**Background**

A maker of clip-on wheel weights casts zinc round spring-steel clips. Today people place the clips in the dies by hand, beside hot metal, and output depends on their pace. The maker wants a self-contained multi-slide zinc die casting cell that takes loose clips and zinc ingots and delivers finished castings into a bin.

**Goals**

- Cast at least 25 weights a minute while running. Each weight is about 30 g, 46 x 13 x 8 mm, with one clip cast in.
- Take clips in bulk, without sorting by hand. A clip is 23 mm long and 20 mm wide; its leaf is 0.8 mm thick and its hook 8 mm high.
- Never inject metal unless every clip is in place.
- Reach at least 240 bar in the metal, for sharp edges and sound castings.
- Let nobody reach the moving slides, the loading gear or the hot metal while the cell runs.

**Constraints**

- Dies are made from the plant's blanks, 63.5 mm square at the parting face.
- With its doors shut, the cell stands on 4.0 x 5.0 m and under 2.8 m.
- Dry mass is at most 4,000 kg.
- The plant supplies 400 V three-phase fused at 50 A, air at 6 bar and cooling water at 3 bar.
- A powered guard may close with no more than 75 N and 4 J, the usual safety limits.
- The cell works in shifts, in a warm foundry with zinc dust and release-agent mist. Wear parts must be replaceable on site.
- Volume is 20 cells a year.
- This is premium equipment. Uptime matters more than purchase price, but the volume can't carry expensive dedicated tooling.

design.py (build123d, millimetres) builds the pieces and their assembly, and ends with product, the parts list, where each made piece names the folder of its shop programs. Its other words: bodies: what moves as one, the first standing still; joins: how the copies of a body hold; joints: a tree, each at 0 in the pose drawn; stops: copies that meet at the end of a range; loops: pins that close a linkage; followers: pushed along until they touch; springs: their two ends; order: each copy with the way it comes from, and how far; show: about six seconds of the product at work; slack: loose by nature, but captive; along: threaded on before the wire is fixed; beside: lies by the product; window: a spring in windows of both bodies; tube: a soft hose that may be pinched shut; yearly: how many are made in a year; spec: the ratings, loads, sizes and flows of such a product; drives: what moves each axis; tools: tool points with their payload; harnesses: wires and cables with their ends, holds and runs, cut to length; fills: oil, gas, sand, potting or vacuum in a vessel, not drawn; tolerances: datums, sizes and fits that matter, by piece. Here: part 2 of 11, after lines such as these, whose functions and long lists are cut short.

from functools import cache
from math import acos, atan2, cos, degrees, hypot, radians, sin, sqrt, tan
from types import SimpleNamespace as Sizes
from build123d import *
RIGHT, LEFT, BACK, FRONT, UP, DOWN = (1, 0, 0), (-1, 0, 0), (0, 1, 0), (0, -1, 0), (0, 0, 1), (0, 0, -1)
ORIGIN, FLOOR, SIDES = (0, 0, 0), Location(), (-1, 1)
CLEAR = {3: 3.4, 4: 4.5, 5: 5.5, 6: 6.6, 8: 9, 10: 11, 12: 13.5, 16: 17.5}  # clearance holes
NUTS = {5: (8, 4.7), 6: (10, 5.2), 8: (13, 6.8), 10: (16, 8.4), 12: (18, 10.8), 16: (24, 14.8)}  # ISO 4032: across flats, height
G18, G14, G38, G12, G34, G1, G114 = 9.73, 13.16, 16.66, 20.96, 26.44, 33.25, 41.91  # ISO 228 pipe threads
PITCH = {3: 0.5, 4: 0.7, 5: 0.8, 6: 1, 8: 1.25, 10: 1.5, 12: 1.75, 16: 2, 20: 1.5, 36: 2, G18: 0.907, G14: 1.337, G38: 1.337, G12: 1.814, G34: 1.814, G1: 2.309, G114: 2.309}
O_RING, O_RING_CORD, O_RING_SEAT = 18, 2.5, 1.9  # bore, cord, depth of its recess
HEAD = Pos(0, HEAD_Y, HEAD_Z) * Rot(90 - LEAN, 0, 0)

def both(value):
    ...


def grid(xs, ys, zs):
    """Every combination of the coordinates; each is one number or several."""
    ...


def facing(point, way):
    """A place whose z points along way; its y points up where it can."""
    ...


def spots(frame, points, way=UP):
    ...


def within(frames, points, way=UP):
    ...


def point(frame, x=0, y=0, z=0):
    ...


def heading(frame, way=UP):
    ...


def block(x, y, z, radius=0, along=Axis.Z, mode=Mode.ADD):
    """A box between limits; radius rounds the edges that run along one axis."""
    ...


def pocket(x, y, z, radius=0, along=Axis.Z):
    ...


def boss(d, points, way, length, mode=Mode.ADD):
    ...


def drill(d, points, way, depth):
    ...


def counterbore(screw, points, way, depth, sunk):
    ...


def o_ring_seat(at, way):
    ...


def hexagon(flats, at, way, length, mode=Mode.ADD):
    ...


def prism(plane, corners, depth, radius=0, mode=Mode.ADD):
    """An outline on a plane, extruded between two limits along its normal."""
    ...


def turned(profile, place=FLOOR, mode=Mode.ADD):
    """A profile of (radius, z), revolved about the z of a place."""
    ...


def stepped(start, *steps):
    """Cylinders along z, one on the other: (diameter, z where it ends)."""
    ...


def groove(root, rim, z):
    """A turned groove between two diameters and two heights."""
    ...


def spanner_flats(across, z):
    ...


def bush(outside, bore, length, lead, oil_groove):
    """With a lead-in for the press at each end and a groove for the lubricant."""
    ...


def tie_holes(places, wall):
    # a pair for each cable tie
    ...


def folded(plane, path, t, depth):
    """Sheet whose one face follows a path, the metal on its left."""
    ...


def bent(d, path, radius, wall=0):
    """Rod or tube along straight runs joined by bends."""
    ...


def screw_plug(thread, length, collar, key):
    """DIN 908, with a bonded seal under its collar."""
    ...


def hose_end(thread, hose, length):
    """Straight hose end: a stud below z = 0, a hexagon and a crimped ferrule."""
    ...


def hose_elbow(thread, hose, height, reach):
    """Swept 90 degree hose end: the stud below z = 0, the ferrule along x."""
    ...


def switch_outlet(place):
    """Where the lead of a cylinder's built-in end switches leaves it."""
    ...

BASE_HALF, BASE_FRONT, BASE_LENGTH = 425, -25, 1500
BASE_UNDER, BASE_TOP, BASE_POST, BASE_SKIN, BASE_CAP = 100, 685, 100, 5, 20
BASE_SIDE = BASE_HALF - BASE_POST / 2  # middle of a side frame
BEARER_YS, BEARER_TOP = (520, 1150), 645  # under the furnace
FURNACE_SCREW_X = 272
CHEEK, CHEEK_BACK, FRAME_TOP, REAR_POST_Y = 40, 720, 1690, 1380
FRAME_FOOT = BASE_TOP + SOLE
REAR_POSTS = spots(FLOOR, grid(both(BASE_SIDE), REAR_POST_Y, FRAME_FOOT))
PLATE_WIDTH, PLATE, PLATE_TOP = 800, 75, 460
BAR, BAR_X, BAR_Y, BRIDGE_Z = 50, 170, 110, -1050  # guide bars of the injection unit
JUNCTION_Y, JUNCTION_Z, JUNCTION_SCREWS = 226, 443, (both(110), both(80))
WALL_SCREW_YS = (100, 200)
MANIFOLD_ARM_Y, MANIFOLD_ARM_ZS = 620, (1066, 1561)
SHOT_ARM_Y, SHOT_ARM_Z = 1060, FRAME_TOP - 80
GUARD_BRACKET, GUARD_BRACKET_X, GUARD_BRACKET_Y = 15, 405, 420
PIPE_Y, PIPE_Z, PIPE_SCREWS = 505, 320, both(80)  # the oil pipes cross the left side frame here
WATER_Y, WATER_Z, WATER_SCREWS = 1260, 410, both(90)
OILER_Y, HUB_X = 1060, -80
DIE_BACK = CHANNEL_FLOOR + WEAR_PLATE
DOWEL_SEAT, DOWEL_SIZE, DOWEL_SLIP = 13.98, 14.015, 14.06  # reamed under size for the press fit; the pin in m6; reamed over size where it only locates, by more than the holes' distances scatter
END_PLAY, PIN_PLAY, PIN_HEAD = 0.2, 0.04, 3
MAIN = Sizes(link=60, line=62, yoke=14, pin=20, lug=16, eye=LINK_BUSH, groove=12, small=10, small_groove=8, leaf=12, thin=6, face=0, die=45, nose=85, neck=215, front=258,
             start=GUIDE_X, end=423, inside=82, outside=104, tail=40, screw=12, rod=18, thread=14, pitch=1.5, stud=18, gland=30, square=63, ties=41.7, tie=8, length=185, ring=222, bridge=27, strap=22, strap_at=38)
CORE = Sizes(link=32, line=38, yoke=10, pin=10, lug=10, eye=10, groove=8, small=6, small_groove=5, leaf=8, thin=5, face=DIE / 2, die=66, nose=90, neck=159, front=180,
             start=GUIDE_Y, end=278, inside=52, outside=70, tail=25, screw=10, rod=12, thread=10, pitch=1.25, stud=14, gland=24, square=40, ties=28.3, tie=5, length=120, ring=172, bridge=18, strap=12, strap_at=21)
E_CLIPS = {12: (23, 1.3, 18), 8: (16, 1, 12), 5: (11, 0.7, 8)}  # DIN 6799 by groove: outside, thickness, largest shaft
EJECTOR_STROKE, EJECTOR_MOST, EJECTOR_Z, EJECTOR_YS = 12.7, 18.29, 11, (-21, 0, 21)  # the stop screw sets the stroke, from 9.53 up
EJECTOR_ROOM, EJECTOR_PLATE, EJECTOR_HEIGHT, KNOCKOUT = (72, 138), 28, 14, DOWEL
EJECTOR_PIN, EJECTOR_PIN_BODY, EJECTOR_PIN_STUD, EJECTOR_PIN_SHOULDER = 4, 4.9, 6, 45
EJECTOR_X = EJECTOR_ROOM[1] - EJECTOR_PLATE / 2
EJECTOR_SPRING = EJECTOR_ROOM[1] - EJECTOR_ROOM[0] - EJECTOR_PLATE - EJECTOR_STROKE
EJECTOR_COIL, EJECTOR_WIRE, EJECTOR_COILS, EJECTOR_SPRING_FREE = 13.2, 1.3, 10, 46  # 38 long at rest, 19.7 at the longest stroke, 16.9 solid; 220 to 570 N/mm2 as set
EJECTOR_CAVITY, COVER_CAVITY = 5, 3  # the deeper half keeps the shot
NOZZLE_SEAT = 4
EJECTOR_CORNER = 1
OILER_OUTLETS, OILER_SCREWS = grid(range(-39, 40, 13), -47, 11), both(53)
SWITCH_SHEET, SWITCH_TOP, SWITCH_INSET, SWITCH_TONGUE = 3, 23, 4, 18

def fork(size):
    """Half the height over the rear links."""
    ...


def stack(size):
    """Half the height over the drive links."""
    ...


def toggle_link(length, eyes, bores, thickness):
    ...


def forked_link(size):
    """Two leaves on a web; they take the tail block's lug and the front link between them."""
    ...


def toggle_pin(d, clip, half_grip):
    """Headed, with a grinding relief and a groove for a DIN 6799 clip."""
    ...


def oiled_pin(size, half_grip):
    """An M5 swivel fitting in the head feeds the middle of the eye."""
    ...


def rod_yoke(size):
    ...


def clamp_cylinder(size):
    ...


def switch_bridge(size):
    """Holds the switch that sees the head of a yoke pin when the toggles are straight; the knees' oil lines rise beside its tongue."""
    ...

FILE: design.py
@cache
def make_core_rear_link():
    with BuildPart() as piece:
        forked_link(CORE)
    return piece.part


@cache
def make_core_drive_link():
    with BuildPart() as piece:
        toggle_link(CORE.line - CORE.yoke, CORE.pin + 8, (CORE.small, CORE.pin), CORE.thin)
    return piece.part


@cache
def make_main_end_pin():
    with BuildPart() as piece:
        oiled_pin(MAIN, fork(MAIN))
    return piece.part


@cache
def make_main_knee_pin():
    with BuildPart() as piece:
        oiled_pin(MAIN, stack(MAIN))
    return piece.part


@cache
def make_main_yoke_pin():
    with BuildPart() as piece:
        toggle_pin(MAIN.small, MAIN.small_groove, stack(MAIN))
    return piece.part


@cache
def make_core_end_pin():
    with BuildPart() as piece:
        oiled_pin(CORE, fork(CORE))
    return piece.part


@cache
def make_core_knee_pin():
    with BuildPart() as piece:
        oiled_pin(CORE, stack(CORE))
    return piece.part


@cache
def make_core_yoke_pin():
    with BuildPart() as piece:
        toggle_pin(CORE.small, CORE.small_groove, stack(CORE))
    return piece.part


@cache
def make_e_clip(groove):
    with BuildPart() as piece:
        outside, thickness, _ = E_CLIPS[groove]
        stepped(0, (outside, thickness))
        drill(groove, ORIGIN, UP, thickness)
        pocket((0, outside), 0.85 * groove, (0, thickness))
    return piece.part


@cache
def make_main_rod_yoke():
    with BuildPart() as piece:
        rod_yoke(MAIN)
    return piece.part


@cache
def make_core_rod_yoke():
    with BuildPart() as piece:
        rod_yoke(CORE)
    return piece.part


@cache
def make_main_cylinder():
    with BuildPart() as piece:
        clamp_cylinder(MAIN)
    return piece.part


@cache
def make_core_cylinder():
    with BuildPart() as piece:
        clamp_cylinder(CORE)
    return piece.part


@cache
def make_main_cylinder_rod():
    with BuildPart() as piece:
        stepped(-MAIN.stud, (MAIN.thread, 0), (MAIN.rod, 180))
    return piece.part


@cache
def make_core_cylinder_rod():
    with BuildPart() as piece:
        stepped(-CORE.stud, (CORE.thread, 0), (CORE.rod, 115))
    return piece.part


@cache
def make_main_switch_bridge():
    with BuildPart() as piece:
        switch_bridge(MAIN)
    return piece.part


@cache
def make_core_switch_bridge():
    with BuildPart() as piece:
        switch_bridge(CORE)
    return piece.part


@cache
def make_slide_switch():
    # M12 proximity switch with its lock nut and angled plug
    with BuildPart() as piece:
        stepped(-26, (12, SWITCH_TOP - 8), (16, SWITCH_TOP + 22))
        hexagon(17, ORIGIN, UP, 4)
        boss(13, (0, 0, SWITCH_TOP + 14), BACK, 26)
    return piece.part


@cache
def make_ejector_plate():
    with BuildPart() as piece:
        block(EJECTOR_PLATE, 62, EJECTOR_HEIGHT - 0.1, EJECTOR_CORNER, Axis.Y)
        drill(DOWEL_SEAT, (0, 0, -EJECTOR_HEIGHT / 2), UP, EJECTOR_HEIGHT)
        drill(4, grid(-EJECTOR_PLATE / 2, EJECTOR_YS, 0), RIGHT, 12)
    return piece.part


@cache
def make_ejector_pin():
    # its tip lies in the cavity's floor with the die shut
    with BuildPart() as piece:
        stepped(-EJECTOR_PIN_STUD, (4, 0), (EJECTOR_PIN_BODY, EJECTOR_PIN_SHOULDER), (EJECTOR_PIN - PIN_PLAY, EJECTOR_X - EJECTOR_PLATE / 2 - EJECTOR_CAVITY))
        groove(3, 4, (-1.2, 0))
        chamfer(piece.edges().sort_by(Axis.Z)[0], 0.5)
    return piece.part


@cache
def make_ejector_spring():
    with BuildPart() as piece:
        stepped(0, (EJECTOR_COIL, EJECTOR_SPRING))
        drill(EJECTOR_COIL - 2 * EJECTOR_WIRE, ORIGIN, UP, EJECTOR_SPRING)
    return piece.part


@cache
def make_ejector_stop_screw():
    with BuildPart() as piece:
        stepped(-120, (10, 0))
    return piece.part


@cache
def make_die_nipple():
    with BuildPart() as piece:
        hose_end(G18, 8, 30)
    return piece.part


@cache
def make_cylinder_elbow():
    with BuildPart() as piece:
        hose_elbow(G14, 18, 32, 48)
    return piece.part


@cache
def make_oil_distributor():
    # seven metering valves on a bar
    with BuildPart() as piece:
        block(120, 22, (0, 22), 2)
        for x, _, z in OILER_OUTLETS:
            hexagon(10, (x, -11, z), FRONT, 24)
        boss(7, OILER_OUTLETS, BACK, 12)
        boss(12, (0, 11, 11), BACK, 16)
        drill(CLEAR[5], grid(OILER_SCREWS, 0, 0), UP, 22)
    return piece.part


@cache
def make_spray_jet():
    # sprays the open die
    with BuildPart() as piece:
        block(44, 24, (0, 22), 2)
        bent(6, [(0, 0, 14), (0, -50, 14), (30, -90, 0)], 20)
        boss(12, (0, 12, 12), BACK, 14)
        drill(CLEAR[5], grid(both(16), 0, 0), UP, 22)
    return piece.part


# ---------------------------------------------------------------- Injection unit
# Its frame lies where the plunger's axis crosses the nozzle's: z up the plunger, -y toward the die. Drawn withdrawn, plunger up.

PLUNGER_BACK, NOZZLE_STROKE = 460, 12
SHOT = HEAD * Pos(0, 0, -PLUNGER_BACK) * Rot(-90, 0, 0)
PLUNGER, SHOT_STROKE, PLUNGER_FACE, PLUNGER_TOP = 25.4, 60, -197, 330
RING_ZS, RING_WIDTH, RING_BORE = (28, 18, 8), 4, 23
SLEEVE, SLEEVE_FOOT, SLEEVE_LENGTH, INLET_Z, INLET = 45, -300, 160, -199, 8
# Past the inlet the plunger sweeps 27.4 cm3. Above the bath the metal's way is narrow and takes 12.5 of them, which leaves a shot of 98 g.
METAL_BORE, RISER_STEP = 5, -135
SADDLE_UNDER, HEAT_PAD, HEAT_PAD_D = 70, 6, 40  # mica pads part the gooseneck from the saddle, and the pot from the deck
NECK_FOOT, NECK_TOP, NECK_FRONT, RISER_Y = -340, SADDLE_UNDER - HEAT_PAD, -110, -60
NECK_SCREWS, NECK_SCREW_SUNK = (both(88), (-85, 35)), 28 + HEAT_PAD
NECK_HEATERS = grid(both(27), RISER_Y, NECK_TOP)
NOZZLE = SHOT * facing((0, NECK_FRONT, 0), FRONT)
NOZZLE_LENGTH, HEATER = 290, 10
NOZZLE_SOCKET, TIP_SOCKET = 30, 26  # nozzle and tip each seal with their nose on the floor of a socket
NOZZLE_D, BAND, BAND_WIDTH = 70, 80, 100
NOZZLE_HEATERS, BAND_LEAD = grid(0, 0, (45, 155)), facing((-BAND / 2 - 12, 0, BAND_WIDTH / 2), LEFT)  # both lie behind the machine plate
TIP_LENGTH = PLUNGER_BACK + NECK_FRONT - NOZZLE_LENGTH + DIE_BACK + NOZZLE_SEAT - NOZZLE_STROKE
SADDLE_Y, SADDLE_TOP = (-130, 110), 150
LEAD_BOX, LEAD_BOX_SIZE, LEAD_BOX_SCREWS = SHOT * facing((-92, SADDLE_Y[0], BAR_Y), FRONT), (84, 64, 40), both(33)
TIP_HEATER = (26, 76)  # its ends, along the tip
BUSH, BUSH_LENGTH, BUSH_PRESS = 60, 60, 0.06
BAR_LENGTH, BAR_STUD, BAR_PLAY = 30 - BRIDGE_Z - PLATE, 38, 0.4  # the saddle runs about 55 K over the plate, and has play for 98
SADDLE_NIPPLES = grid(both(BAR_X), sum(SADDLE_Y) / 2, SADDLE_TOP)
BAR_FLATS, PLUNGER_FLATS = (41, (BAR_LENGTH - 25, BAR_LENGTH)), (22, (464, 484))  # across flats, and their ends
NOZZLE_FLATS = (60, (8, 32))
TIP, TIP_COLLAR, TIP_HEXAGON = 26, 30, (27, (1, 20))  # a deep socket, 37 across, passes between the open dies and over the tip to its hexagon
TIP_RELIEF = (18, 4, -1)  # behind its thread: root, width, place
PLUNGER_HEAD, PLUNGER_WAIST, PLUNGER_STEM, PLUNGER_PLAY, RING_GAP = 45, 130, 26, 0.08, 0.4
BUTTON, BUTTON_NECK, BUTTON_NECK_LENGTH, COUPLING_FLOAT = 12, 14, 14, 2  # the plunger's top hangs in a T-slot, free to find the sleeve's axis
COUPLING_SIZE, COUPLING_ENDS, SHOT_PILOT = (46, 36), (-22, 36), 45
SLEEVE_PRESS, SLEEVE_CONE, NECK_SHOULDER, NECK_FLANGE = 0.05, 8, -50, 34
CARRIAGE_X, CARRIAGE_SCREWS = 270, grid(both(16), both(36), 0)
CARRIAGE_PLACES = spots(HEAD, grid(both(CARRIAGE_X), BAR_Y, -PLATE - 150))
CARRIAGE_PORTS = grid(0, 22.5, (16, 118))
SEATED_SWITCH = facing((-22.5, 0, 16), LEFT)  # no shot unless it finds the nozzle seated
CARRIAGE_ENDS = within(CARRIAGE_PLACES, CARRIAGE_PORTS, BACK)
YOKE_TOP, YOKE_FOOT, YOKE_SCREWS = 560, 52, (both(122), both(38))
YOKE_WINDOW, YOKE_BACK = (140, (SADDLE_TOP - 30, YOKE_TOP - 45), 25), 50  # open only toward the machine plate: its back wall keeps hands from plunger and coupling
SHOT_CYLINDER, SHOT_FLANGE = 265, (both(52.5), both(26))
SHOT_TRANSDUCER = facing((58, 0, 190), RIGHT)
# A dry shot draws 460 l/min from the accumulator: hence a size 07 valve, 18 mm drillings, DN25 hoses and a dump valve on the rod side.
SERVO_BLOCK = SHOT * Pos(0, 0, YOKE_TOP + SHOT_CYLINDER)
NG16_BOLTS, NG16_SMALL_BOLTS = grid(both(50.8), both(34.95), 0), [(-16.7, 36.55, 0), (-0.8, -36.55, 0)]  # ISO 4401 size 07
NG16_PORTS, NG16_PORT, SERVO_GRIP = {"P": (-0.8, 20.65), "A": (-16.7, -20.65), "B": (15.1, -20.65), "T": (-32.5, 20.65)}, 17.5, 30
SERVO_VALVE = SERVO_BLOCK * Pos(NG16_PORTS["A"][1], 110, 70) * Rot(0, 0, 90)
SERVO_INLET, SERVO_PLUG = SERVO_BLOCK * facing((-75, 110, 36), LEFT), SERVO_BLOCK * facing((0, -45, 16), FRONT)
SHOT_ELBOWS = [SHOT * facing((0, -38, YOKE_TOP + 40), FRONT) * Rot(0, 0, 65), SERVO_BLOCK * facing((45, 73, 38), RIGHT) * Rot(0, 0, 190)]  # rod side, return
NG10_BOLTS = (both(27), both(23))  # ISO 4401 size 05
NG10_PORTS = {"P": (0, 16.7), "A": (-10.3, 1.6), "B": (10.3, 1.6), "T": (-23.8, -9.5)}


@cache
def make_guide_bar():
    with BuildPart() as piece:
        stepped(-BAR_STUD, (36, 0), (BAR - BAR_PLAY, BAR_LENGTH))
        ends = piece.edges().filter_by(GeomType.CIRCLE).sort_by(Axis.Z)
        chamfer([ends[0], ends[-1]], 2)
        groove(33, 36, (-5, 0))
        spanner_flats(*BAR_FLATS)
    return piece.part


@cache
def make_saddle():
    with BuildPart() as piece:
        front, back = SADDLE_Y
        half = [(CARRIAGE_X + 25, front), (CARRIAGE_X + 25, front + 40), (215, front + 40), (215, back)]
        prism(Plane.XY, half + [(-x, y) for x, y in reversed(half)], (SADDLE_UNDER, SADDLE_TOP), 12)
        pocket(100, (-85, 45), (SADDLE_UNDER, SADDLE_TOP), 20)
        drill(BUSH, grid(both(BAR_X), front, BAR_Y), BACK, back - front)
        drill(6, SADDLE_NIPPLES, DOWN, 20)
        for x in both(CARRIAGE_X):  # slots that drop over the cylinder rods' studs
            pocket((x - CLEAR[10] / 2, x + CLEAR[10] / 2), SADDLE_Y, (0, BAR_Y + CLEAR[10] / 2), 5, Axis.Y)
        counterbore(16, grid(*NECK_SCREWS, SADDLE_TOP), DOWN, SADDLE_TOP - SADDLE_UNDER, NECK_SCREW_SUNK)
        drill(5, [point(SHOT.inverse() * LEAD_BOX, x) for x in LEAD_BOX_SCREWS], BACK, 14)
        drill(16, grid(*YOKE_SCREWS, SADDLE_TOP), DOWN, 38)
    return piece.part


@cache
def make_saddle_bush():
    # the press closes its bore to the bar's nominal size
    with BuildPart() as piece:
        bush(BUSH + BUSH_PRESS, BAR + BUSH_PRESS, BUSH_LENGTH, 3, 6)
    return piece.part


@cache
def make_insulating_pad():
    with BuildPart() as piece:
        stepped(0, (HEAT_PAD_D, HEAT_PAD))
        drill(CLEAR[16], ORIGIN, UP, HEAT_PAD)
    return piece.part


@cache
def make_grease_nipple():
    with BuildPart() as piece:
        turned([(0, -5.5), (3, -5.5), (3, 3), (2.2, 6), (3.25, 8), (2, 10.5), (0, 10.5)])
        hexagon(7, ORIGIN, UP, 3)
    return piece.part


@cache
def make_carriage_cylinder():
    with BuildPart() as piece:
        block(45, 45, (0, 32), 4)
        block(45, 45, (108, 138), 4)
        stepped(0, (38, 138))
        boss(6, grid(both(16.6), both(16.6), 0), UP, 138)
        block(48, 92, (138, 150), 4)
        drill(CLEAR[8], [(x, y, 138) for x, y, _ in CARRIAGE_SCREWS], UP, 12)
        drill(14.1, ORIGIN, UP, 100)
        drill(G14, CARRIAGE_PORTS, FRONT, 9)
        switch_outlet(SEATED_SWITCH)
    return piece.part


@cache
def make_carriage_rod():
    with BuildPart() as piece:
        stepped(-54, (10, 0), (14, 175))
    return piece.part


@cache
def make_gooseneck():
    with BuildPart() as piece:
        block(100, (-95, 55), (NECK_FOOT, NECK_SHOULDER), 40)
        block(140, (NECK_FRONT, 60), (NECK_SHOULDER, NECK_TOP), 12)
        block(220, (NECK_FRONT, 60), (NECK_TOP - NECK_FLANGE, NECK_TOP), 12)
        drill(SLEEVE + 2, (0, 0, NECK_TOP), DOWN, NECK_TOP - SLEEVE_FOOT - SLEEVE_LENGTH)
        drill(SLEEVE, (0, 0, SLEEVE_FOOT), UP, SLEEVE_LENGTH)
        drill(24, (0, 0, SLEEVE_FOOT), DOWN, 20)
        drill(12, (-50, 0, INLET_Z), RIGHT, 100)  # inlet ports
        drill(14, (0, -95, SLEEVE_FOOT - 11), BACK, 95)  # cross channel, riser and outlet
        drill(14, (0, RISER_Y, NECK_FOOT), UP, RISER_STEP - NECK_FOOT)
        drill(METAL_BORE, (0, RISER_Y, RISER_STEP), UP, 5 - RISER_STEP)
        drill(METAL_BORE + 1, (0, NECK_FRONT, 0), BACK, RISER_Y - NECK_FRONT + 4)
        drill(16, (0, -95, SLEEVE_FOOT - 11), BACK, 22)  # plugs: they lie in the bath, which takes back what weeps past them
        drill(16, (0, RISER_Y, NECK_FOOT), UP, 22)
        drill(36, (0, NECK_FRONT, 0), BACK, NOZZLE_SOCKET - 4)
        drill(36 - PITCH[36], (0, NECK_FRONT, 0), BACK, NOZZLE_SOCKET)
        drill(HEATER, NECK_HEATERS, DOWN, 182)
        drill(G14, NECK_HEATERS, DOWN, 16)
        drill(16, grid(*NECK_SCREWS, NECK_TOP), DOWN, NECK_FLANGE)
    return piece.part


@cache
def make_channel_plug():
    with BuildPart() as piece:
        stepped(-16, (16, 0))
        hexagon(8, ORIGIN, DOWN, 6, Mode.SUBTRACT)
    return piece.part


@cache
def make_shot_sleeve():
    # the cone at its top closes the plunger's rings
    with BuildPart() as piece:
        bore, rim = PLUNGER / 2, (SLEEVE + SLEEVE_PRESS) / 2
        turned([(bore, 0), (rim - 1, 0), (rim, 3), (rim, SLEEVE_LENGTH), (bore + 2, SLEEVE_LENGTH), (bore, SLEEVE_LENGTH - SLEEVE_CONE)])
        drill(INLET, (-SLEEVE, 0, INLET_Z - SLEEVE_FOOT), RIGHT, 2 * SLEEVE)
    return piece.part


@cache
def make_plunger():
    # relieved behind the head as far as it enters the sleeve
    with BuildPart() as piece:
        length = PLUNGER_TOP - PLUNGER_FACE
        head, stem = (PLUNGER - PLUNGER_PLAY) / 2, PLUNGER_STEM / 2
        turned([(0, 0), (head - 1, 0), (head, 1), (head, PLUNGER_HEAD), (11, PLUNGER_HEAD + 5), (11, PLUNGER_WAIST - 5), (stem, PLUNGER_WAIST),
                (stem, length - 1), (stem - 1, length), (0, length)])
        for z in RING_ZS:
            groove(RING_BORE - 0.6, PLUNGER, (z, z + RING_WIDTH + 0.05))
        groove(BUTTON_NECK, PLUNGER_STEM, (length - BUTTON - BUTTON_NECK_LENGTH, length - BUTTON))
        spanner_flats(*PLUNGER_FLATS)
    return piece.part


@cache
def make_plunger_ring():
    # drawn closed; it is heat-set to a gap of 2.5, and so presses on the sleeve
    with BuildPart() as piece:
        stepped(0, (PLUNGER, RING_WIDTH))
        drill(RING_BORE, ORIGIN, UP, RING_WIDTH)
        pocket((0, PLUNGER), RING_GAP, (0, RING_WIDTH))
    return piece.part


@cache
def make_plunger_coupling():
    # it is drawn tight against the rod's shoulder, and pushes on the plunger's top
    with BuildPart() as piece:
        low, high = COUPLING_ENDS
        block(*COUPLING_SIZE, COUPLING_ENDS)
        pocket(PLUNGER_STEM + 2 * COUPLING_FLOAT + 2, COUPLING_SIZE[1], (-BUTTON - END_PLAY, 0), 1, Axis.Y)
        pocket(BUTTON_NECK + 2 * COUPLING_FLOAT, COUPLING_SIZE[1], (low, -1))
        drill(20, (0, 0, high), DOWN, high)  # M20 x 1.5, the rod thread of ISO 6020-2
    return piece.part


@cache
def make_nozzle_body():
    with BuildPart() as piece:
        rim = NOZZLE_D / 2
        turned([(0, -NOZZLE_SOCKET), (15, -NOZZLE_SOCKET), (15, 6 - NOZZLE_SOCKET), (18, 9 - NOZZLE_SOCKET), (18, 2), (rim - 1, 2), (rim, 3),
                (rim, NOZZLE_LENGTH - 1), (rim - 1, NOZZLE_LENGTH), (0, NOZZLE_LENGTH)])
        drill(METAL_BORE, (0, 0, NOZZLE_LENGTH), DOWN, NOZZLE_LENGTH + NOZZLE_SOCKET)
        groove(33, 36, (-2, 2))
        drill(20, (0, 0, NOZZLE_LENGTH), DOWN, TIP_SOCKET - 4)
        drill(20 - PITCH[20], (0, 0, NOZZLE_LENGTH), DOWN, TIP_SOCKET)
        spanner_flats(*NOZZLE_FLATS)
    return piece.part


@cache
def make_nozzle_tip():
    with BuildPart() as piece:
        across, (low, high) = TIP_HEXAGON
        turned([(0, TIP_LENGTH), (4, TIP_LENGTH), (TIP / 2, TIP_LENGTH + 4 - TIP / 2), (TIP / 2, high + 2), (TIP_COLLAR / 2, high), (TIP_COLLAR / 2, low),
                (10, low), (10, 8 - TIP_SOCKET), (8, 6 - TIP_SOCKET), (8, -TIP_SOCKET), (0, -TIP_SOCKET)])
        drill(METAL_BORE, (0, 0, TIP_LENGTH), DOWN, TIP_LENGTH + TIP_SOCKET)
        root, width, z = TIP_RELIEF
        with BuildSketch(Plane.XZ) as relief:
            SlotCenterPoint((14, z), ((root + width) / 2, z), width)
        revolve(relief.sketch, Axis.Z, mode=Mode.SUBTRACT)
        hexagon(across, (0, 0, -TIP_SOCKET), UP, TIP_LENGTH + TIP_SOCKET, Mode.INTERSECT)
    return piece.part


@cache
def make_nozzle_heater():
    # a hinged band: with its clamp screws out, it comes off the nozzle sideways
    with BuildPart() as piece:
        stepped(0, (BAND, BAND_WIDTH))
        block((0, BAND / 2 + 12), 16, (0, BAND_WIDTH))
        boss(14, point(BAND_LEAD), RIGHT, 14)
        drill(NOZZLE_D, ORIGIN, UP, BAND_WIDTH)
        pocket((0, BAND), 4, (0, BAND_WIDTH))
        boss(6, grid(BAND / 2 + 6, -14, (20, BAND_WIDTH - 20)), BACK, 28)
    return piece.part


@cache
def make_tip_heater():
    # a sprung coil that grips the tip, up to 12 behind its end
    with BuildPart() as piece:
        stepped(TIP_HEATER[0], (TIP + 8, TIP_HEATER[1]))
        drill(TIP, (0, 0, TIP_HEATER[0]), UP, TIP_LENGTH)
    return piece.part


@cache
def make_heater_lead_box():
    # ceramic terminals on the cool saddle, where the heaters' own leads meet the cable
    with BuildPart() as piece:
        width, height, depth = LEAD_BOX_SIZE
        block(width, height, (0, depth - 8), 6)
        block(width - 2, height - 2, (depth - 8, depth), 5)
        counterbore(5, grid(LEAD_BOX_SCREWS, 0, depth), DOWN, depth, depth - 22)
    return piece.part


@cache
def make_gooseneck_heater():
    with BuildPart() as piece:
        stepped(-180, (HEATER - 0.04, -10), (G14, 0), (12, 20))
        hexagon(17, ORIGIN, UP, 8)
    return piece.part


@cache
def make_shot_yoke():
    with BuildPart() as piece:
        ledge = SADDLE_TOP + YOKE_FOOT
        half = [(142, SADDLE_TOP), (142, ledge), (106, ledge), (100, ledge + 12), (100, YOKE_TOP - 20), (80, YOKE_TOP)]
        prism(Plane.XZ, half + [(-x, z) for x, z in reversed(half)], 120)
        width, ends, radius = YOKE_WINDOW
        pocket(width, (-60, YOKE_BACK), ends, radius, Axis.Y)
        drill(SHOT_PILOT, (0, 0, YOKE_TOP), DOWN, 45)
        drill(12, grid(*SHOT_FLANGE, YOKE_TOP), DOWN, 28)
        drill(CLEAR[16], grid(*YOKE_SCREWS, SADDLE_TOP), UP, YOKE_FOOT)
    return piece.part


@cache
def make_shot_cylinder():
    with BuildPart() as piece:
        block(132, 76, (0, 16), 4)
        block(76, 76, (16, 64), 4)
        block(76, 76, (SHOT_CYLINDER - 48, SHOT_CYLINDER), 4)
        stepped(0, (60, SHOT_CYLINDER))
        boss(12, grid(both(26), both(26), 16), UP, SHOT_CYLINDER - 20)
        stepped(-8, (SHOT_PILOT - 0.04, 0))
        drill(25.5, (0, 0, -8), UP, 198)
        block((28, SHOT_TRANSDUCER.position.X), 26, (70, 210), 3)  # position and pressure transducers
        switch_outlet(SHOT_TRANSDUCER)
        drill(CLEAR[12], grid(*SHOT_FLANGE, 0), UP, 16)
        drill(10, grid(both(26), both(26), SHOT_CYLINDER), DOWN, 22)
        drill(G34, (0, -38, 40), BACK, 16)
        drill(O_RING, (0, 0, SHOT_CYLINDER), DOWN, 20)  # cap port
    return piece.part


@cache
def make_shot_rod():
    with BuildPart() as piece:
        stepped(-28, (20, 0), (25.4, 376))
    return piece.part


@cache
def make_servo_block():
    # leads the servo valve's port A to the cylinder's cap; B ends blind
    with BuildPart() as piece:
        here = SERVO_BLOCK.inverse()
        block((-75, 45), (-45, 185), (0, 70))
        counterbore(10, grid(both(26), both(26), 70), DOWN, 70, 70 - SERVO_GRIP)
        for d, bolts, depth in ((10, NG16_BOLTS, 21), (6, NG16_SMALL_BOLTS, 15)):
            drill(d, [point(here * SERVO_VALVE, *p) for p in bolts], DOWN, depth)
        for name, depth in (("P", 46), ("A", 54), ("B", 10), ("T", 42)):
            drill(NG16_PORT, point(here * SERVO_VALVE, *NG16_PORTS[name]), DOWN, depth)
        drill(NG16_PORT, ORIGIN, UP, 16)
        o_ring_seat(ORIGIN, UP)
        port_drilling(here * SERVO_PLUG, G12, 18, 150)
        port_drilling(here * SERVO_INLET, G34, 19, 34)
        port_drilling(here * SHOT_ELBOWS[1], G34, 14, 86)
    return piece.part


@cache
def make_servo_valve():
    # its pilot stage is fed and drained from within
    with BuildPart() as piece:
        block(144, 92, (0, 95), 4)
        boss(64, (-120, 0, 50), RIGHT, 240)
        block(76, 56, (95, 140), 4)
        for d, bolts in ((10, NG16_BOLTS), (6, NG16_SMALL_BOLTS)):
            counterbore(d, [(x, y, 95) for x, y, _ in bolts], DOWN, 95, 95 - SERVO_GRIP)
    return piece.part


def make_dump_valve():
    # while its stud is vented, it opens the shot cylinder's rod side straight to the tank
    with BuildPart() as piece:
        stepped(-15, (G34, 0))
        hexagon(36, ORIGIN, UP, 12)
        block(56, 56, (12, DUMP_HEIGHT), 4)
        bent(32, [(0, 0, 44), (DUMP_TAIL[0], 0, 44), (DUMP_TAIL[0], 0, 0)], 32)
        boss(39, DUMP_TAIL, UP, 45)
        drill(G34, (0, 0, DUMP_HEIGHT), DOWN, 16)
    return piece.part


@cache
def make_small_hose_end():
    with BuildPart() as piece:
        hose_end(G14, 18, 45)
    return piece.part


@cache
def make_large_hose_end():
    with BuildPart() as piece:
        hose_end(G34, 34, 70)
    return piece.part


@cache
def make_large_hose_elbow():
    with BuildPart() as piece:
        hose_elbow(G34, 34, 66, 90)
    return piece.part


# ---------------------------------------------------------------- Furnace

FURNACE = Pos(0, sum(BEARER_YS) / 2, BEARER_TOP)
FURNACE_WIDTH, FURNACE_LENGTH, FURNACE_HEIGHT, FURNACE_FLOOR, FURNACE_SHEET, LINING, DECK = 510, 750, 400, 6, 3, 75, 10
POT_WIDTH, POT_LENGTH, POT_DEPTH, POT_WALL = 205, 470, 290, 20  # 19.3 L round the gooseneck, 40 under the rim
POT_RIM = FURNACE_HEIGHT + DECK + HEAT_PAD + POT_WALL
LINED_X, LINED_Y = FURNACE_WIDTH / 2 - FURNACE_SHEET, FURNACE_LENGTH / 2 - FURNACE_SHEET
ROOF_LINING, CASE_FLANGE = 40, 32
LINING_HEIGHT = FURNACE_HEIGHT - FURNACE_FLOOR - LINING - ROOF_LINING - 8  # an air gap stays under the deck
DECK_SCREWS = (both(FURNACE_WIDTH / 2 - 18), both(300))
POT_SCREWS = (both(70), both(POT_LENGTH / 2 + 44))
END_WALL = 10
POT_HEATERS = grid(both(156), (130, 215, 300), 0)  # in an end wall. Six rods of 30 x 520 heated, 4.9 W/cm2, lie beside the pot and draw out through the rear door
REAR_WALL = FURNACE * facing((0, LINED_Y + END_WALL, 0), BACK)
POT_HEATER_PLACES = [REAR_WALL * Pos(at) * Rot(0, 0, 180 * (at[0] > 0)) for at in POT_HEATERS]
POT_HEATER_GLAND, LIMIT_PROBE = facing((44, 0, 85), RIGHT), (134, 257, 0)  # the limiter's probe lies between two rods
POT_LID = FURNACE * Pos(0, 115, POT_RIM)
LID_WIDTH, LID_DEPTH, LID_SHEET, LID_GRIP = 250, 136, 4, 110
POT_PROBE = (-60, 210, POT_RIM + 4)
POT_PROBES = [FURNACE * Pos(POT_PROBE), REAR_WALL * Pos(LIMIT_PROBE) * Rot(0, 0, 90)]
FURNACE_EARTH = (-180, 340, DECK)


def pot_casting():
    with BuildPart() as piece:
        block(POT_WIDTH + 2 * POT_WALL + 20, POT_LENGTH + 126, (-POT_WALL, 0), 30)
        with BuildSketch():
            RectangleRounded(POT_WIDTH + 2 * POT_WALL, POT_LENGTH + 2 * POT_WALL, 60)
        extrude(amount=-POT_DEPTH - POT_WALL, taper=1.5)
        fillet(piece.edges().group_by(Axis.Z)[0], 35)
        with BuildPart(mode=Mode.SUBTRACT) as bath:
            with BuildSketch():
                RectangleRounded(POT_WIDTH, POT_LENGTH, 40)
            extrude(amount=-POT_DEPTH, taper=1.5)
            fillet(bath.edges().group_by(Axis.Z)[0], 15)
    return piece.part


@cache
def make_furnace_floor():
    with BuildPart() as piece:
        block(2 * FURNACE_SCREW_X + 40, FURNACE_LENGTH + 20, (0, FURNACE_FLOOR), 10)
        drill(CLEAR[10], grid(both(FURNACE_SCREW_X), both((BEARER_YS[1] - BEARER_YS[0]) / 2), 0), UP, FURNACE_FLOOR)
    return piece.part


@cache
def make_furnace_side():
    with BuildPart() as piece:
        folded(Plane.XZ, [(0, FURNACE_FLOOR), (0, FURNACE_HEIGHT), (-CASE_FLANGE, FURNACE_HEIGHT)], FURNACE_SHEET, 2 * LINED_Y)
        drill(6, grid(-18, DECK_SCREWS[1], FURNACE_HEIGHT), DOWN, FURNACE_SHEET)
    return piece.part


@cache
def make_furnace_end():
    # the heaters screw into the rear one; their cold tips lie in the front one, free to grow, and there the probe's hole vents the lining
    with BuildPart() as piece:
        block(FURNACE_WIDTH, (FURNACE_FLOOR, FURNACE_HEIGHT), (0, END_WALL))
        drill(G1, POT_HEATERS, UP, END_WALL)
        drill(G14, LIMIT_PROBE, UP, END_WALL)
    return piece.part


@cache
def make_floor_lining():
    with BuildPart() as piece:
        block(2 * LINED_X, 2 * LINED_Y, (0, LINING))
    return piece.part


@cache
def make_side_lining():
    with BuildPart() as piece:
        block(2 * LINED_Y, (0, LINING_HEIGHT), (0, LINING))
    return piece.part


@cache
def make_end_lining():
    with BuildPart() as piece:
        block(2 * (LINED_X - LINING), (0, LINING_HEIGHT), (0, LINING))
        drill(34, [(x, y - FURNACE_FLOOR - LINING, 0) for x, y, _ in POT_HEATERS], UP, LINING)
        drill(12, (-LIMIT_PROBE[0], LIMIT_PROBE[1] - FURNACE_FLOOR - LINING, 0), UP, LINING)
    return piece.part


@cache
def make_roof_lining():
    with BuildPart() as piece:
        block(2 * LINED_X, 2 * LINED_Y, (0, ROOF_LINING))
        pocket(POT_WIDTH + 2 * POT_WALL + 2, POT_LENGTH + 2 * POT_WALL + 2, (0, ROOF_LINING), 60)
    return piece.part


@cache
def make_furnace_deck():
    with BuildPart() as piece:
        block(FURNACE_WIDTH, FURNACE_LENGTH, (0, DECK), 6)
        pocket(POT_WIDTH + 2 * POT_WALL + 12, POT_LENGTH + 2 * POT_WALL + 12, (0, DECK), 50)
        drill(CLEAR[6], grid(*DECK_SCREWS, 0), UP, DECK)
        drill(10, grid(*POT_SCREWS, 0), UP, DECK)
        drill(6, FURNACE_EARTH, DOWN, DECK)
    return piece.part


@cache
def make_melt_pot():
    with BuildPart() as piece:
        add(pot_casting())
        drill(CLEAR[12], grid(*POT_SCREWS, 0), DOWN, POT_WALL)
        drill(6, grid(both(118), POT_PROBE[1], 0), DOWN, 17)
    return piece.part


@cache
def make_pot_heater():
    # screw-in radiant element; its terminals lie in a closed head on a cooling neck, behind a conduit gland
    with BuildPart() as piece:
        stepped(-2 * (LINED_Y + END_WALL), (30, -END_WALL), (G1, 0), (22, 60), (54, 105), (58, 115))
        hexagon(36, ORIGIN, UP, 14)
        hexagon(22, point(POT_HEATER_GLAND), LEFT, 22)
    return piece.part


@cache
def make_probe_bridge():
    with BuildPart() as piece:
        block(260, 50, (0, 4), 4)
        drill(CLEAR[6], grid(both(118), 0, 0), UP, 4)
        drill(G14, (POT_PROBE[0], 0, 0), UP, 4)
    return piece.part


@cache
def make_pot_thermocouple():
    with BuildPart() as piece:
        stepped(-200, (10, -8), (G14, 0), (12, 25), (34, 55))
        hexagon(19, ORIGIN, UP, 10)
    return piece.part


@cache
def make_pot_lid():
    # its grip is folded up, on two narrow legs that keep it cool
    with BuildPart() as piece:
        folded(Plane.YZ, [(-LID_DEPTH / 2, 0), (LID_DEPTH / 2, 0), (LID_DEPTH / 2, LID_GRIP)], LID_SHEET, LID_WIDTH)
        for side in SIDES:
            pocket((side * 60, side * LID_WIDTH), (0, LID_DEPTH), (30, 2 * LID_GRIP), 8, Axis.Y)
        pocket(96, (0, LID_DEPTH), (30, LID_GRIP - 16), 8, Axis.Y)
    return piece.part


# ---------------------------------------------------------------- Guards of the hot end

SHIELD, SHIELD_ENDS, POST_BACK = 2, (CHEEK_BACK - 22, 1495), REAR_POST_Y + 40
SHIELD_HEIGHT, SHIELD_Z = SHOT_ARM_Z - 84 - FRAME_FOOT, (SHOT_ARM_Z - 80 + FRAME_FOOT) / 2
SHIELDS = [Pos(x, 0, SHIELD_Z) * Rot(0, 180 * (x < 0), 0) for x in both(BASE_SIDE)]
SHIELD_SCREWS = grid(CHEEK / 2 + SHIELD, CHEEK_BACK - 12, both(330)) + [(40 + SHIELD, REAR_POST_Y, 0)]
SHIELD_BUTTON = facing((40 + SHIELD, POST_BACK + 42, 0), RIGHT)
SHIELD_TIE = facing((40 + SHIELD, POST_BACK + 15, -200), RIGHT) * Rot(0, 0, 90)  # the lubricator's air passes outside, clear of the door

# The door's frame lies on its hinge line: x toward its free edge, y up from the floor, z outward
REAR_DOOR = facing((BASE_SIDE - 11, POST_BACK + 13, 0), BACK)
REAR_DOOR_WIDTH, REAR_DOOR_INSIDE, REAR_DOOR_LIP, REAR_HINGE_ZS = 720, 5.5, 25, (850, 1500)
SKIRT, SKIRT_LEVELS = (75, 680), (290, FRAME_FOOT + 17)  # it hangs between the base's sides
DOOR_STOP = point(REAR_DOOR.inverse(), BASE_SIDE + 40, SHIELD_ENDS[1])[::2]  # the door opens against the right shield's end
REAR_DOOR_SWING = degrees(atan2(-DOOR_STOP[0], DOOR_STOP[1]) + acos((REAR_DOOR_INSIDE + SHIELD) / hypot(*DOOR_STOP)))
REAR_SWITCH = facing((40 - BASE_SIDE, POST_BACK - 18, 1450), RIGHT)
REAR_POST_TAPS = [(0, 0, SHIELD_Z - FRAME_FOOT), *[point(REAR_POSTS[0].inverse() * REAR_SWITCH, 0, y) for y in both(30)]]  # for the shield and the switch
REAR_ACTUATOR = facing((85 - BASE_SIDE, REAR_DOOR.position.Y + REAR_DOOR_INSIDE, REAR_SWITCH.position.Z), FRONT)


@cache
def make_side_shield():
    # keeps hands out and splashes in; the left one carries a stop button behind the post
    with BuildPart() as piece:
        front, back = SHIELD_ENDS
        folded(Plane.XY, [(40, back), (40, REAR_POST_Y - 50), (CHEEK / 2, REAR_POST_Y - 90), (CHEEK / 2, front)], SHIELD, SHIELD_HEIGHT)
        drill(CLEAR[8], SHIELD_SCREWS, LEFT, SHIELD)
        drill(PANEL_HOLE, point(SHIELD_BUTTON), LEFT, SHIELD)
        tie_holes([SHIELD_TIE], SHIELD)
    return piece.part


@cache
def make_rear_door():
    # for charging and skimming the pot; its free edge shuts on the post, and its top lip is the grip
    with BuildPart() as piece:
        inside, (low, high) = REAR_DOOR_INSIDE, SKIRT_LEVELS
        folded(Plane.XZ, [(-3, inside), (REAR_DOOR_WIDTH, inside), (REAR_DOOR_WIDTH, POST_BACK - REAR_DOOR.position.Y)], SHIELD, (10 - FRAME_TOP, -high))
        folded(Plane.YZ, [(low, inside + REAR_DOOR_LIP), (low, inside), (FRAME_TOP, inside), (FRAME_TOP, inside + REAR_DOOR_LIP)], SHIELD, SKIRT)
        x, y, _ = point(REAR_DOOR.inverse() * REAR_ACTUATOR)
        pocket((x - 4.1, x + 4.1), (y - 21, y + 21), (inside, inside + SHIELD))
    return piece.part


# ---------------------------------------------------------------- Valve stacks, accumulator and pipes

STATIONS, STATION_PITCH = 8, 82.5
MANIFOLD = facing((-720, 500, 1025), LEFT)  # on the valve face, at the lowest station; x to the front
MANIFOLD_WIDTH, MANIFOLD_DEPTH, WORK_PORT_Z, GALLERY_Z = 120, 100, -30, -62
MANIFOLD_ENDS = (-50, (STATIONS - 1) * STATION_PITCH + 50)
STATION_YS = [k * STATION_PITCH for k in range(STATIONS)]
WORK_PORT_YS = [y + 3 for y in STATION_YS]
SANDWICH, VALVE_Z, VALVE_GRIP = 55, 165, 24
GAUGED, METERED = (0, 2, 4, 5, 6, 7), (1, 3)
PIPED = {7: (270, 180), 6: (180, 180), 5: (180, 180), 4: (180, 180), 2: (125, 125), 0: (95, 75)}  # station: the turn of its hose elbows; 1 and 3 are plugged
ARM_SCREWS = [(-MANIFOLD_WIDTH / 2, z + dz - MANIFOLD.position.Z, -82) for z in MANIFOLD_ARM_ZS for dz in both(18)]
A_ELBOWS = [MANIFOLD * facing((MANIFOLD_WIDTH / 2, WORK_PORT_YS[k], WORK_PORT_Z), RIGHT) * Rot(0, 0, turn + 90) for k, (turn, _) in PIPED.items()]
B_ELBOWS = [MANIFOLD * facing((-MANIFOLD_WIDTH / 2, WORK_PORT_YS[k], WORK_PORT_Z), LEFT) * Rot(0, 0, 90 - turn) for k, (_, turn) in PIPED.items()]
GALLERY_ENDS = [MANIFOLD * facing((0, MANIFOLD_ENDS[0], GALLERY_Z), FRONT), MANIFOLD * facing((NG10_PORTS["T"][0], MANIFOLD_ENDS[1], GALLERY_Z), BACK),
                MANIFOLD * facing((-MANIFOLD_WIDTH / 2, -28, GALLERY_Z), LEFT)]  # pressure, the shot's return, return
SHOT_BLOCK = Pos(-760, SHOT_ARM_Y - 70, 1180)
SHOT_BLOCK_LENGTH, SHOT_BLOCK_HEIGHT, SHOT_BLOCK_SCREWS = 280, 180, (both(100), (25, 155))
SHOT_STATION_ZS = (48, 132)  # the lower valve joins P to T while it has no current, and so dumps the accumulators; the upper one lifts the plunger
SHOT_STATIONS = spots(SHOT_BLOCK, grid(-SHOT_BLOCK_LENGTH / 2, 0, SHOT_STATION_ZS), LEFT)
ACCUMULATOR, ACCUMULATOR_LENGTH, STRAP_OFFSET, STRAP_SCREWS = 150, 350, 80, both(100)
SHOT_GALLERY_Y = 70 - STRAP_OFFSET
SHOT_PORTS = [(45, SHOT_GALLERY_Y, SHOT_BLOCK_HEIGHT), (110, -NG10_PORTS["A"][0], SHOT_BLOCK_HEIGHT)]  # to the servo valve, to the cylinder's rod side
DUMP_VALVE, DUMP_HEIGHT, DUMP_TAIL = SHOT_BLOCK * Pos(SHOT_PORTS[1]), 80, (70, 0, -40)
SHOT_ENDS = [SHOT_BLOCK * Pos(SHOT_PORTS[0]), DUMP_VALVE * Pos(0, 0, DUMP_HEIGHT)]
SHOT_RETURNS = spots(SHOT_BLOCK, [(45, SHOT_GALLERY_Y, 0), (-100, 26, 0)], DOWN)  # from and to the power unit
SHOT_GALLERY = SHOT_BLOCK * facing((SHOT_BLOCK_LENGTH / 2, SHOT_GALLERY_Y, 95), RIGHT)
SHOT_TEST_PORT = SHOT_BLOCK * facing((-110, -70, SHOT_STATION_ZS[0] + NG10_PORTS["P"][1]), FRONT)
SHOT_ACCUMULATOR = SHOT_BLOCK * Pos(-72, SHOT_GALLERY_Y, SHOT_BLOCK_HEIGHT)
SHOT_STRAP = SHOT_ACCUMULATOR * Pos(0, 0, 195)
OILER = Pos(-BASE_SIDE, OILER_Y, FRAME_TOP)
GAUGE_STEMS = [SHOT_ACCUMULATOR * Pos(0, 0, ACCUMULATOR_LENGTH + 30) * Rot(0, 0, -90), OILER * Pos(0, 130, 75)]
PIPE, PIPE_WALL, PIPE_BEND, PIPE_DROP, PIPE_PITCH = 16, 2.5, 40, 380, 30
PIPE_LENGTH = 520
PIPE_PLACES = [Pos(-700 + 38 * k, PIPE_Y, PIPE_Z + (k - 1.5) * PIPE_PITCH) for k in range(4)]
PIPE_ENDS = [at * Pos(0, 0, PIPE_DROP) for at in PIPE_PLACES] + within(PIPE_PLACES, (PIPE_LENGTH, 0, 0), RIGHT)
WATER = facing((-BASE_HALF, WATER_Y, WATER_Z), LEFT)
WATER_TAPS = grid(range(-60, 61, 40), -25, 25)
WATER_ENDS = [WATER * facing((side * 110, -20, 25), (side, 0, 0)) for side in SIDES]
TAPS = spots(WATER * Pos(0, -12, 0), WATER_TAPS, FRONT)
AIR_BLOCK = Pos(-BASE_SIDE, WALL_SCREW_YS[0], BASE_TOP)
AIR_OUTLETS = grid(0, (-50, -34, -18, 18, 34), 14)
AIR_VALVE_YS, AIR_BLOCK_LEAD = (56, 78), facing((-11, 119, 24), LEFT)
GAUGE_OUTLETS, AGENT_INLET = grid(both(5.5), 119, 36), facing((11, 119, 10), RIGHT)
AGENT_CAN, AGENT_CAN_SIZE, AGENT_LANCE = Pos(545, 760, 0), (190, 230, 310), (0, -70, 345)
AIR_UNIT = Pos(BASE_HALF, JUNCTION_Y + JUNCTION_SCREWS[0][0], JUNCTION_Z)

SENSOR_HUB = facing((HUB_X, GUARD_BRACKET_Y, FRAME_TOP + 20), FRONT)
HUB_SOCKETS = [(x, y, 22) for y in (0, 22) for x in range(-33, 34, 22)] + grid(both(55), 22, 22)


def stations(numbers=range(STATIONS), z=0):
    return [MANIFOLD * Pos(0, STATION_YS[k], z) for k in numbers]


VALVES = stations(z=VALVE_Z) + SHOT_STATIONS
GAUGES = within(stations(GAUGED), (78, 0, SANDWICH / 2), RIGHT) + within(GAUGE_STEMS, (0, -11, 75), FRONT)


def valve_station(place, depths):
    """ISO 4401 size 05 face; depths: how far each port is drilled."""
    way = heading(place, DOWN)
    drill(6, [point(place, *p) for p in grid(*NG10_BOLTS, 0)], way, 21)
    for name, depth in depths.items():
        drill(10, point(place, *NG10_PORTS[name]), way, depth)


def port_drilling(mouth, thread, d, depth):
    """An ISO 1179 port and the drilling behind it."""
    drill(d, point(mouth), heading(mouth, DOWN), depth)
    drill(thread, point(mouth), heading(mouth, DOWN), {G14: 16, G38: 16, G12: 20, G34: 22}[thread])


def sandwich(height):
    block(100, 70, (0, height), 4)
    drill(CLEAR[6], grid(*NG10_BOLTS, 0), UP, height)
    drill(10, [(x, y, 0) for x, y in NG10_PORTS.values()], UP, height)


def over_a_check_valve(height):
    """A sandwich valve that comes on a twin pilot check valve."""
    sandwich(SANDWICH + height)
    for side in SIDES:
        hexagon(32, (side * 50, 0, SANDWICH / 2), (side, 0, 0), 12)
        pocket(100, (side * 34.5, side * 35), (SANDWICH - 0.5, SANDWICH + 0.5))
        pocket((side * 49.5, side * 50), 70, (SANDWICH - 0.5, SANDWICH + 0.5))


def pipe_path(length):
    return [(0, 0, PIPE_DROP), ORIGIN, (length, 0, 0)]


@cache
def make_motion_manifold():
    with BuildPart() as piece:
        block(MANIFOLD_WIDTH, MANIFOLD_ENDS, (-MANIFOLD_DEPTH, 0))
        for y in STATION_YS:
            valve_station(Pos(0, y, 0), {"P": -GALLERY_Z, "T": -GALLERY_Z, "A": 5 - WORK_PORT_Z, "B": 5 - WORK_PORT_Z})
        for side in SIDES:  # work ports
            for mouth in spots(FLOOR, grid(side * MANIFOLD_WIDTH / 2, WORK_PORT_YS, WORK_PORT_Z), (side, 0, 0)):
                port_drilling(mouth, G14, 8, 50)
        for end, depth in zip(GALLERY_ENDS, (655, 666, 38)):  # pressure and return galleries
            port_drilling(MANIFOLD.inverse() * end, G12, 16, depth)
        drill(10, ARM_SCREWS, RIGHT, 21)
        drill(12, (25, MANIFOLD_ENDS[1], -40), FRONT, 24)  # for a lifting eye
    return piece.part


@cache
def make_manifold_arm():
    with BuildPart() as piece:
        folded(Plane.XY, [(-268, 0), (0, 0), (0, 135)], 10, 60)
        drill(CLEAR[10], grid(0, (60, 110), 0), LEFT, 10)
        drill(CLEAR[10], grid(-243, 0, both(18)), BACK, 10)
    return piece.part


@cache
def make_reducing_valve():
    with BuildPart() as piece:
        sandwich(SANDWICH)
        block((50, 78), 50, (5, SANDWICH - 5), 4, Axis.X)
        boss(30, (-50, 0, SANDWICH / 2), LEFT, 70)
        drill(G14, (78, 0, SANDWICH / 2), LEFT, 12)
    return piece.part


@cache
def make_throttle_valve():
    with BuildPart() as piece:
        over_a_check_valve(SANDWICH)
        for side in SIDES:
            hexagon(27, (side * 50, 0, 1.5 * SANDWICH), (side, 0, 0), 24)
            boss(12, (side * 74, 0, 1.5 * SANDWICH), (side, 0, 0), 22)
    return piece.part


@cache
def make_flow_controller():
    with BuildPart() as piece:
        over_a_check_valve(2 * SANDWICH)
        block((50, 74), 70, (SANDWICH + 15, SANDWICH + 95), 3, Axis.X)
        boss(42, (74, 8, SANDWICH + 48), RIGHT, 26)
    return piece.part


@cache
def make_directional_valve():
    with BuildPart() as piece:
        block(100, 70, (0, 72), 5)
        boss(58, (-122, 0, 36), RIGHT, 244)
        boss(34, (-138, 0, 36), RIGHT, 276)
        block(40, 60, (72, 125), 4)
        block((70, 104), 32, (55, 118), 4)  # its plug
        counterbore(6, grid(*NG10_BOLTS, 72), DOWN, 72, 72 - VALVE_GRIP)
    return piece.part


@cache
def make_pressure_gauge():
    with BuildPart() as piece:
        stepped(-8, (G14, 0), (17, 8), (63, 30), (69, 38))
        drill(61, (0, 0, 38), DOWN, 3)
        boss(7, (0, 0, 35), UP, 2)
        prism(Plane.XY, [(-2, 1), (1, -2), (18, 17), (17, 18)], (36, 37))
    return piece.part


@cache
def make_gauge_stem():
    with BuildPart() as piece:
        stepped(-8, (G14, 0), (12, 64))
        hexagon(19, ORIGIN, UP, 12)
        block(22, 22, (62, 88), 3)
        drill(G14, (0, -11, 75), BACK, 12)
    return piece.part


@cache
def make_port_plug():
    with BuildPart() as piece:
        screw_plug(G14, 10, 18, 6)
    return piece.part


@cache
def make_large_port_plug():
    with BuildPart() as piece:
        screw_plug(G12, 12, 26, 10)
    return piece.part


@cache
def make_medium_hose_end():
    with BuildPart() as piece:
        hose_end(G12, 26, 70)
    return piece.part


@cache
def make_shot_block_arm():
    with BuildPart() as piece:
        folded(Plane.XY, [(-535, 0), (0, 0), (0, 125)], 10, (-440, 60))
        drill(CLEAR[10], grid(0, (50, 100), both(40)), LEFT, 10)
        pocket((-600, -480), 40, (-500, -200), 10, Axis.Y)
        for zs in ((-245, -75), (-35, 100)):  # a finger is left for the strap
            pocket((-600, -425), 40, zs, 10, Axis.Y)
        here = Pos(-BASE_SIDE - 40, SHOT_ARM_Y, SHOT_ARM_Z).inverse()
        drill(CLEAR[10], [point(here * SHOT_BLOCK, x, 70, z) for x in SHOT_BLOCK_SCREWS[0] for z in SHOT_BLOCK_SCREWS[1]], BACK, 10)
        drill(8, [point(here * SHOT_STRAP, x, STRAP_OFFSET) for x in STRAP_SCREWS], BACK, 10)
    return piece.part


@cache
def make_injection_manifold():
    with BuildPart() as piece:
        here = SHOT_BLOCK.inverse()
        block(SHOT_BLOCK_LENGTH, 140, (0, SHOT_BLOCK_HEIGHT))
        valve_station(here * SHOT_STATIONS[0], {"P": 82, "T": 40})
        valve_station(here * SHOT_STATIONS[1], {"P": 82, "T": 40, "A": 250})
        port_drilling(here * SHOT_ACCUMULATOR, G34, 22, 125)
        port_drilling(here * SHOT_GALLERY, G12, 18, 212)
        port_drilling(here * SHOT_RETURNS[0], G12, 16, 95)
        port_drilling(Pos(SHOT_PORTS[0]), G34, 20, 85)
        port_drilling(Pos(SHOT_PORTS[1]), G34, 18, 52)
        port_drilling(here * SHOT_RETURNS[1], G12, 16, 128)  # 4.5 of wall to the drilling for A
        port_drilling(here * SHOT_TEST_PORT, G14, 6, 70)
        drill(10, grid(SHOT_BLOCK_SCREWS[0], 70, SHOT_BLOCK_SCREWS[1]), FRONT, 22)
    return piece.part


@cache
def make_accumulator():
    with BuildPart() as piece:
        stepped(40, (ACCUMULATOR, ACCUMULATOR_LENGTH - 10))
        fillet(piece.edges().filter_by(GeomType.CIRCLE), 55)
        stepped(-15, (G34, 0), (52, 50), (40, ACCUMULATOR_LENGTH), (26, ACCUMULATOR_LENGTH + 30))
        hexagon(60, (0, 0, 22), UP, 16)
        drill(G14, (0, 0, ACCUMULATOR_LENGTH + 30), DOWN, 12)
    return piece.part


@cache
def make_accumulator_elbow():
    # with a bleed cock
    with BuildPart() as piece:
        block(46, 46, (-52, 0), 8)
        boss(29, (0, 0, -32), BACK, 85)
        boss(12, (0, 0, -32), RIGHT, 48)
        drill(G34, ORIGIN, DOWN, 17)
    return piece.part


@cache
def make_accumulator_strap():
    # a rubber-lined band on a saddle; the bolt across its slit draws it tight round the shell
    with BuildPart() as piece:
        rim = ACCUMULATOR / 2 + 3
        boss(2 * rim, (0, 0, -12), UP, 24)
        block(90, (0, STRAP_OFFSET), 24)
        block(230, (STRAP_OFFSET - 3, STRAP_OFFSET), 24)
        block(20, (-rim - 16, 0), 24)
        drill(ACCUMULATOR, (0, 0, -12), UP, 24)
        pocket(6, (-ACCUMULATOR, 0), 24)
        boss(8, (-16, -rim - 8, 0), RIGHT, 38)
        for side in SIDES:
            hexagon(NUTS[8][0], (side * 10, -rim - 8, 0), (side, 0, 0), NUTS[8][1])
        drill(CLEAR[8], grid(STRAP_SCREWS, STRAP_OFFSET, 0), FRONT, 3)
    return piece.part


@cache
def make_lubricator():
    # air-driven oil pump for the toggles and shanks
    with BuildPart() as piece:
        block(50, 100, (0, 5))
        block(30, 30, (5, 45))
        block(44, (-100, 150), (40, 75), 3, Axis.Y)
        drill(12, grid(0, both(35), 40), UP, 35)
        drill(CLEAR[6], grid(0, both(35), 0), UP, 5)
        drill(G14, (0, 130, 75), DOWN, 12)
    return piece.part


@cache
def make_base_pipe():
    with BuildPart() as piece:
        bent(PIPE, pipe_path(PIPE_LENGTH), PIPE_BEND, PIPE_WALL)
    return piece.part


@cache
def make_pipe_plate():
    with BuildPart() as piece:
        block(56, 190, (0, 5), 5)
        drill(PIPE + 0.3, grid(0, [(k - 1.5) * PIPE_PITCH for k in range(4)], 0), UP, 5)
        drill(CLEAR[6], grid(0, PIPE_SCREWS, 0), UP, 5)
    return piece.part


@cache
def make_pipe_union():
    with BuildPart() as piece:
        hexagon(22, (0, 0, -12), UP, 22)
        stepped(10, (15, 26), (22, 60))
        drill(PIPE, (0, 0, -12), UP, 12)
    return piece.part
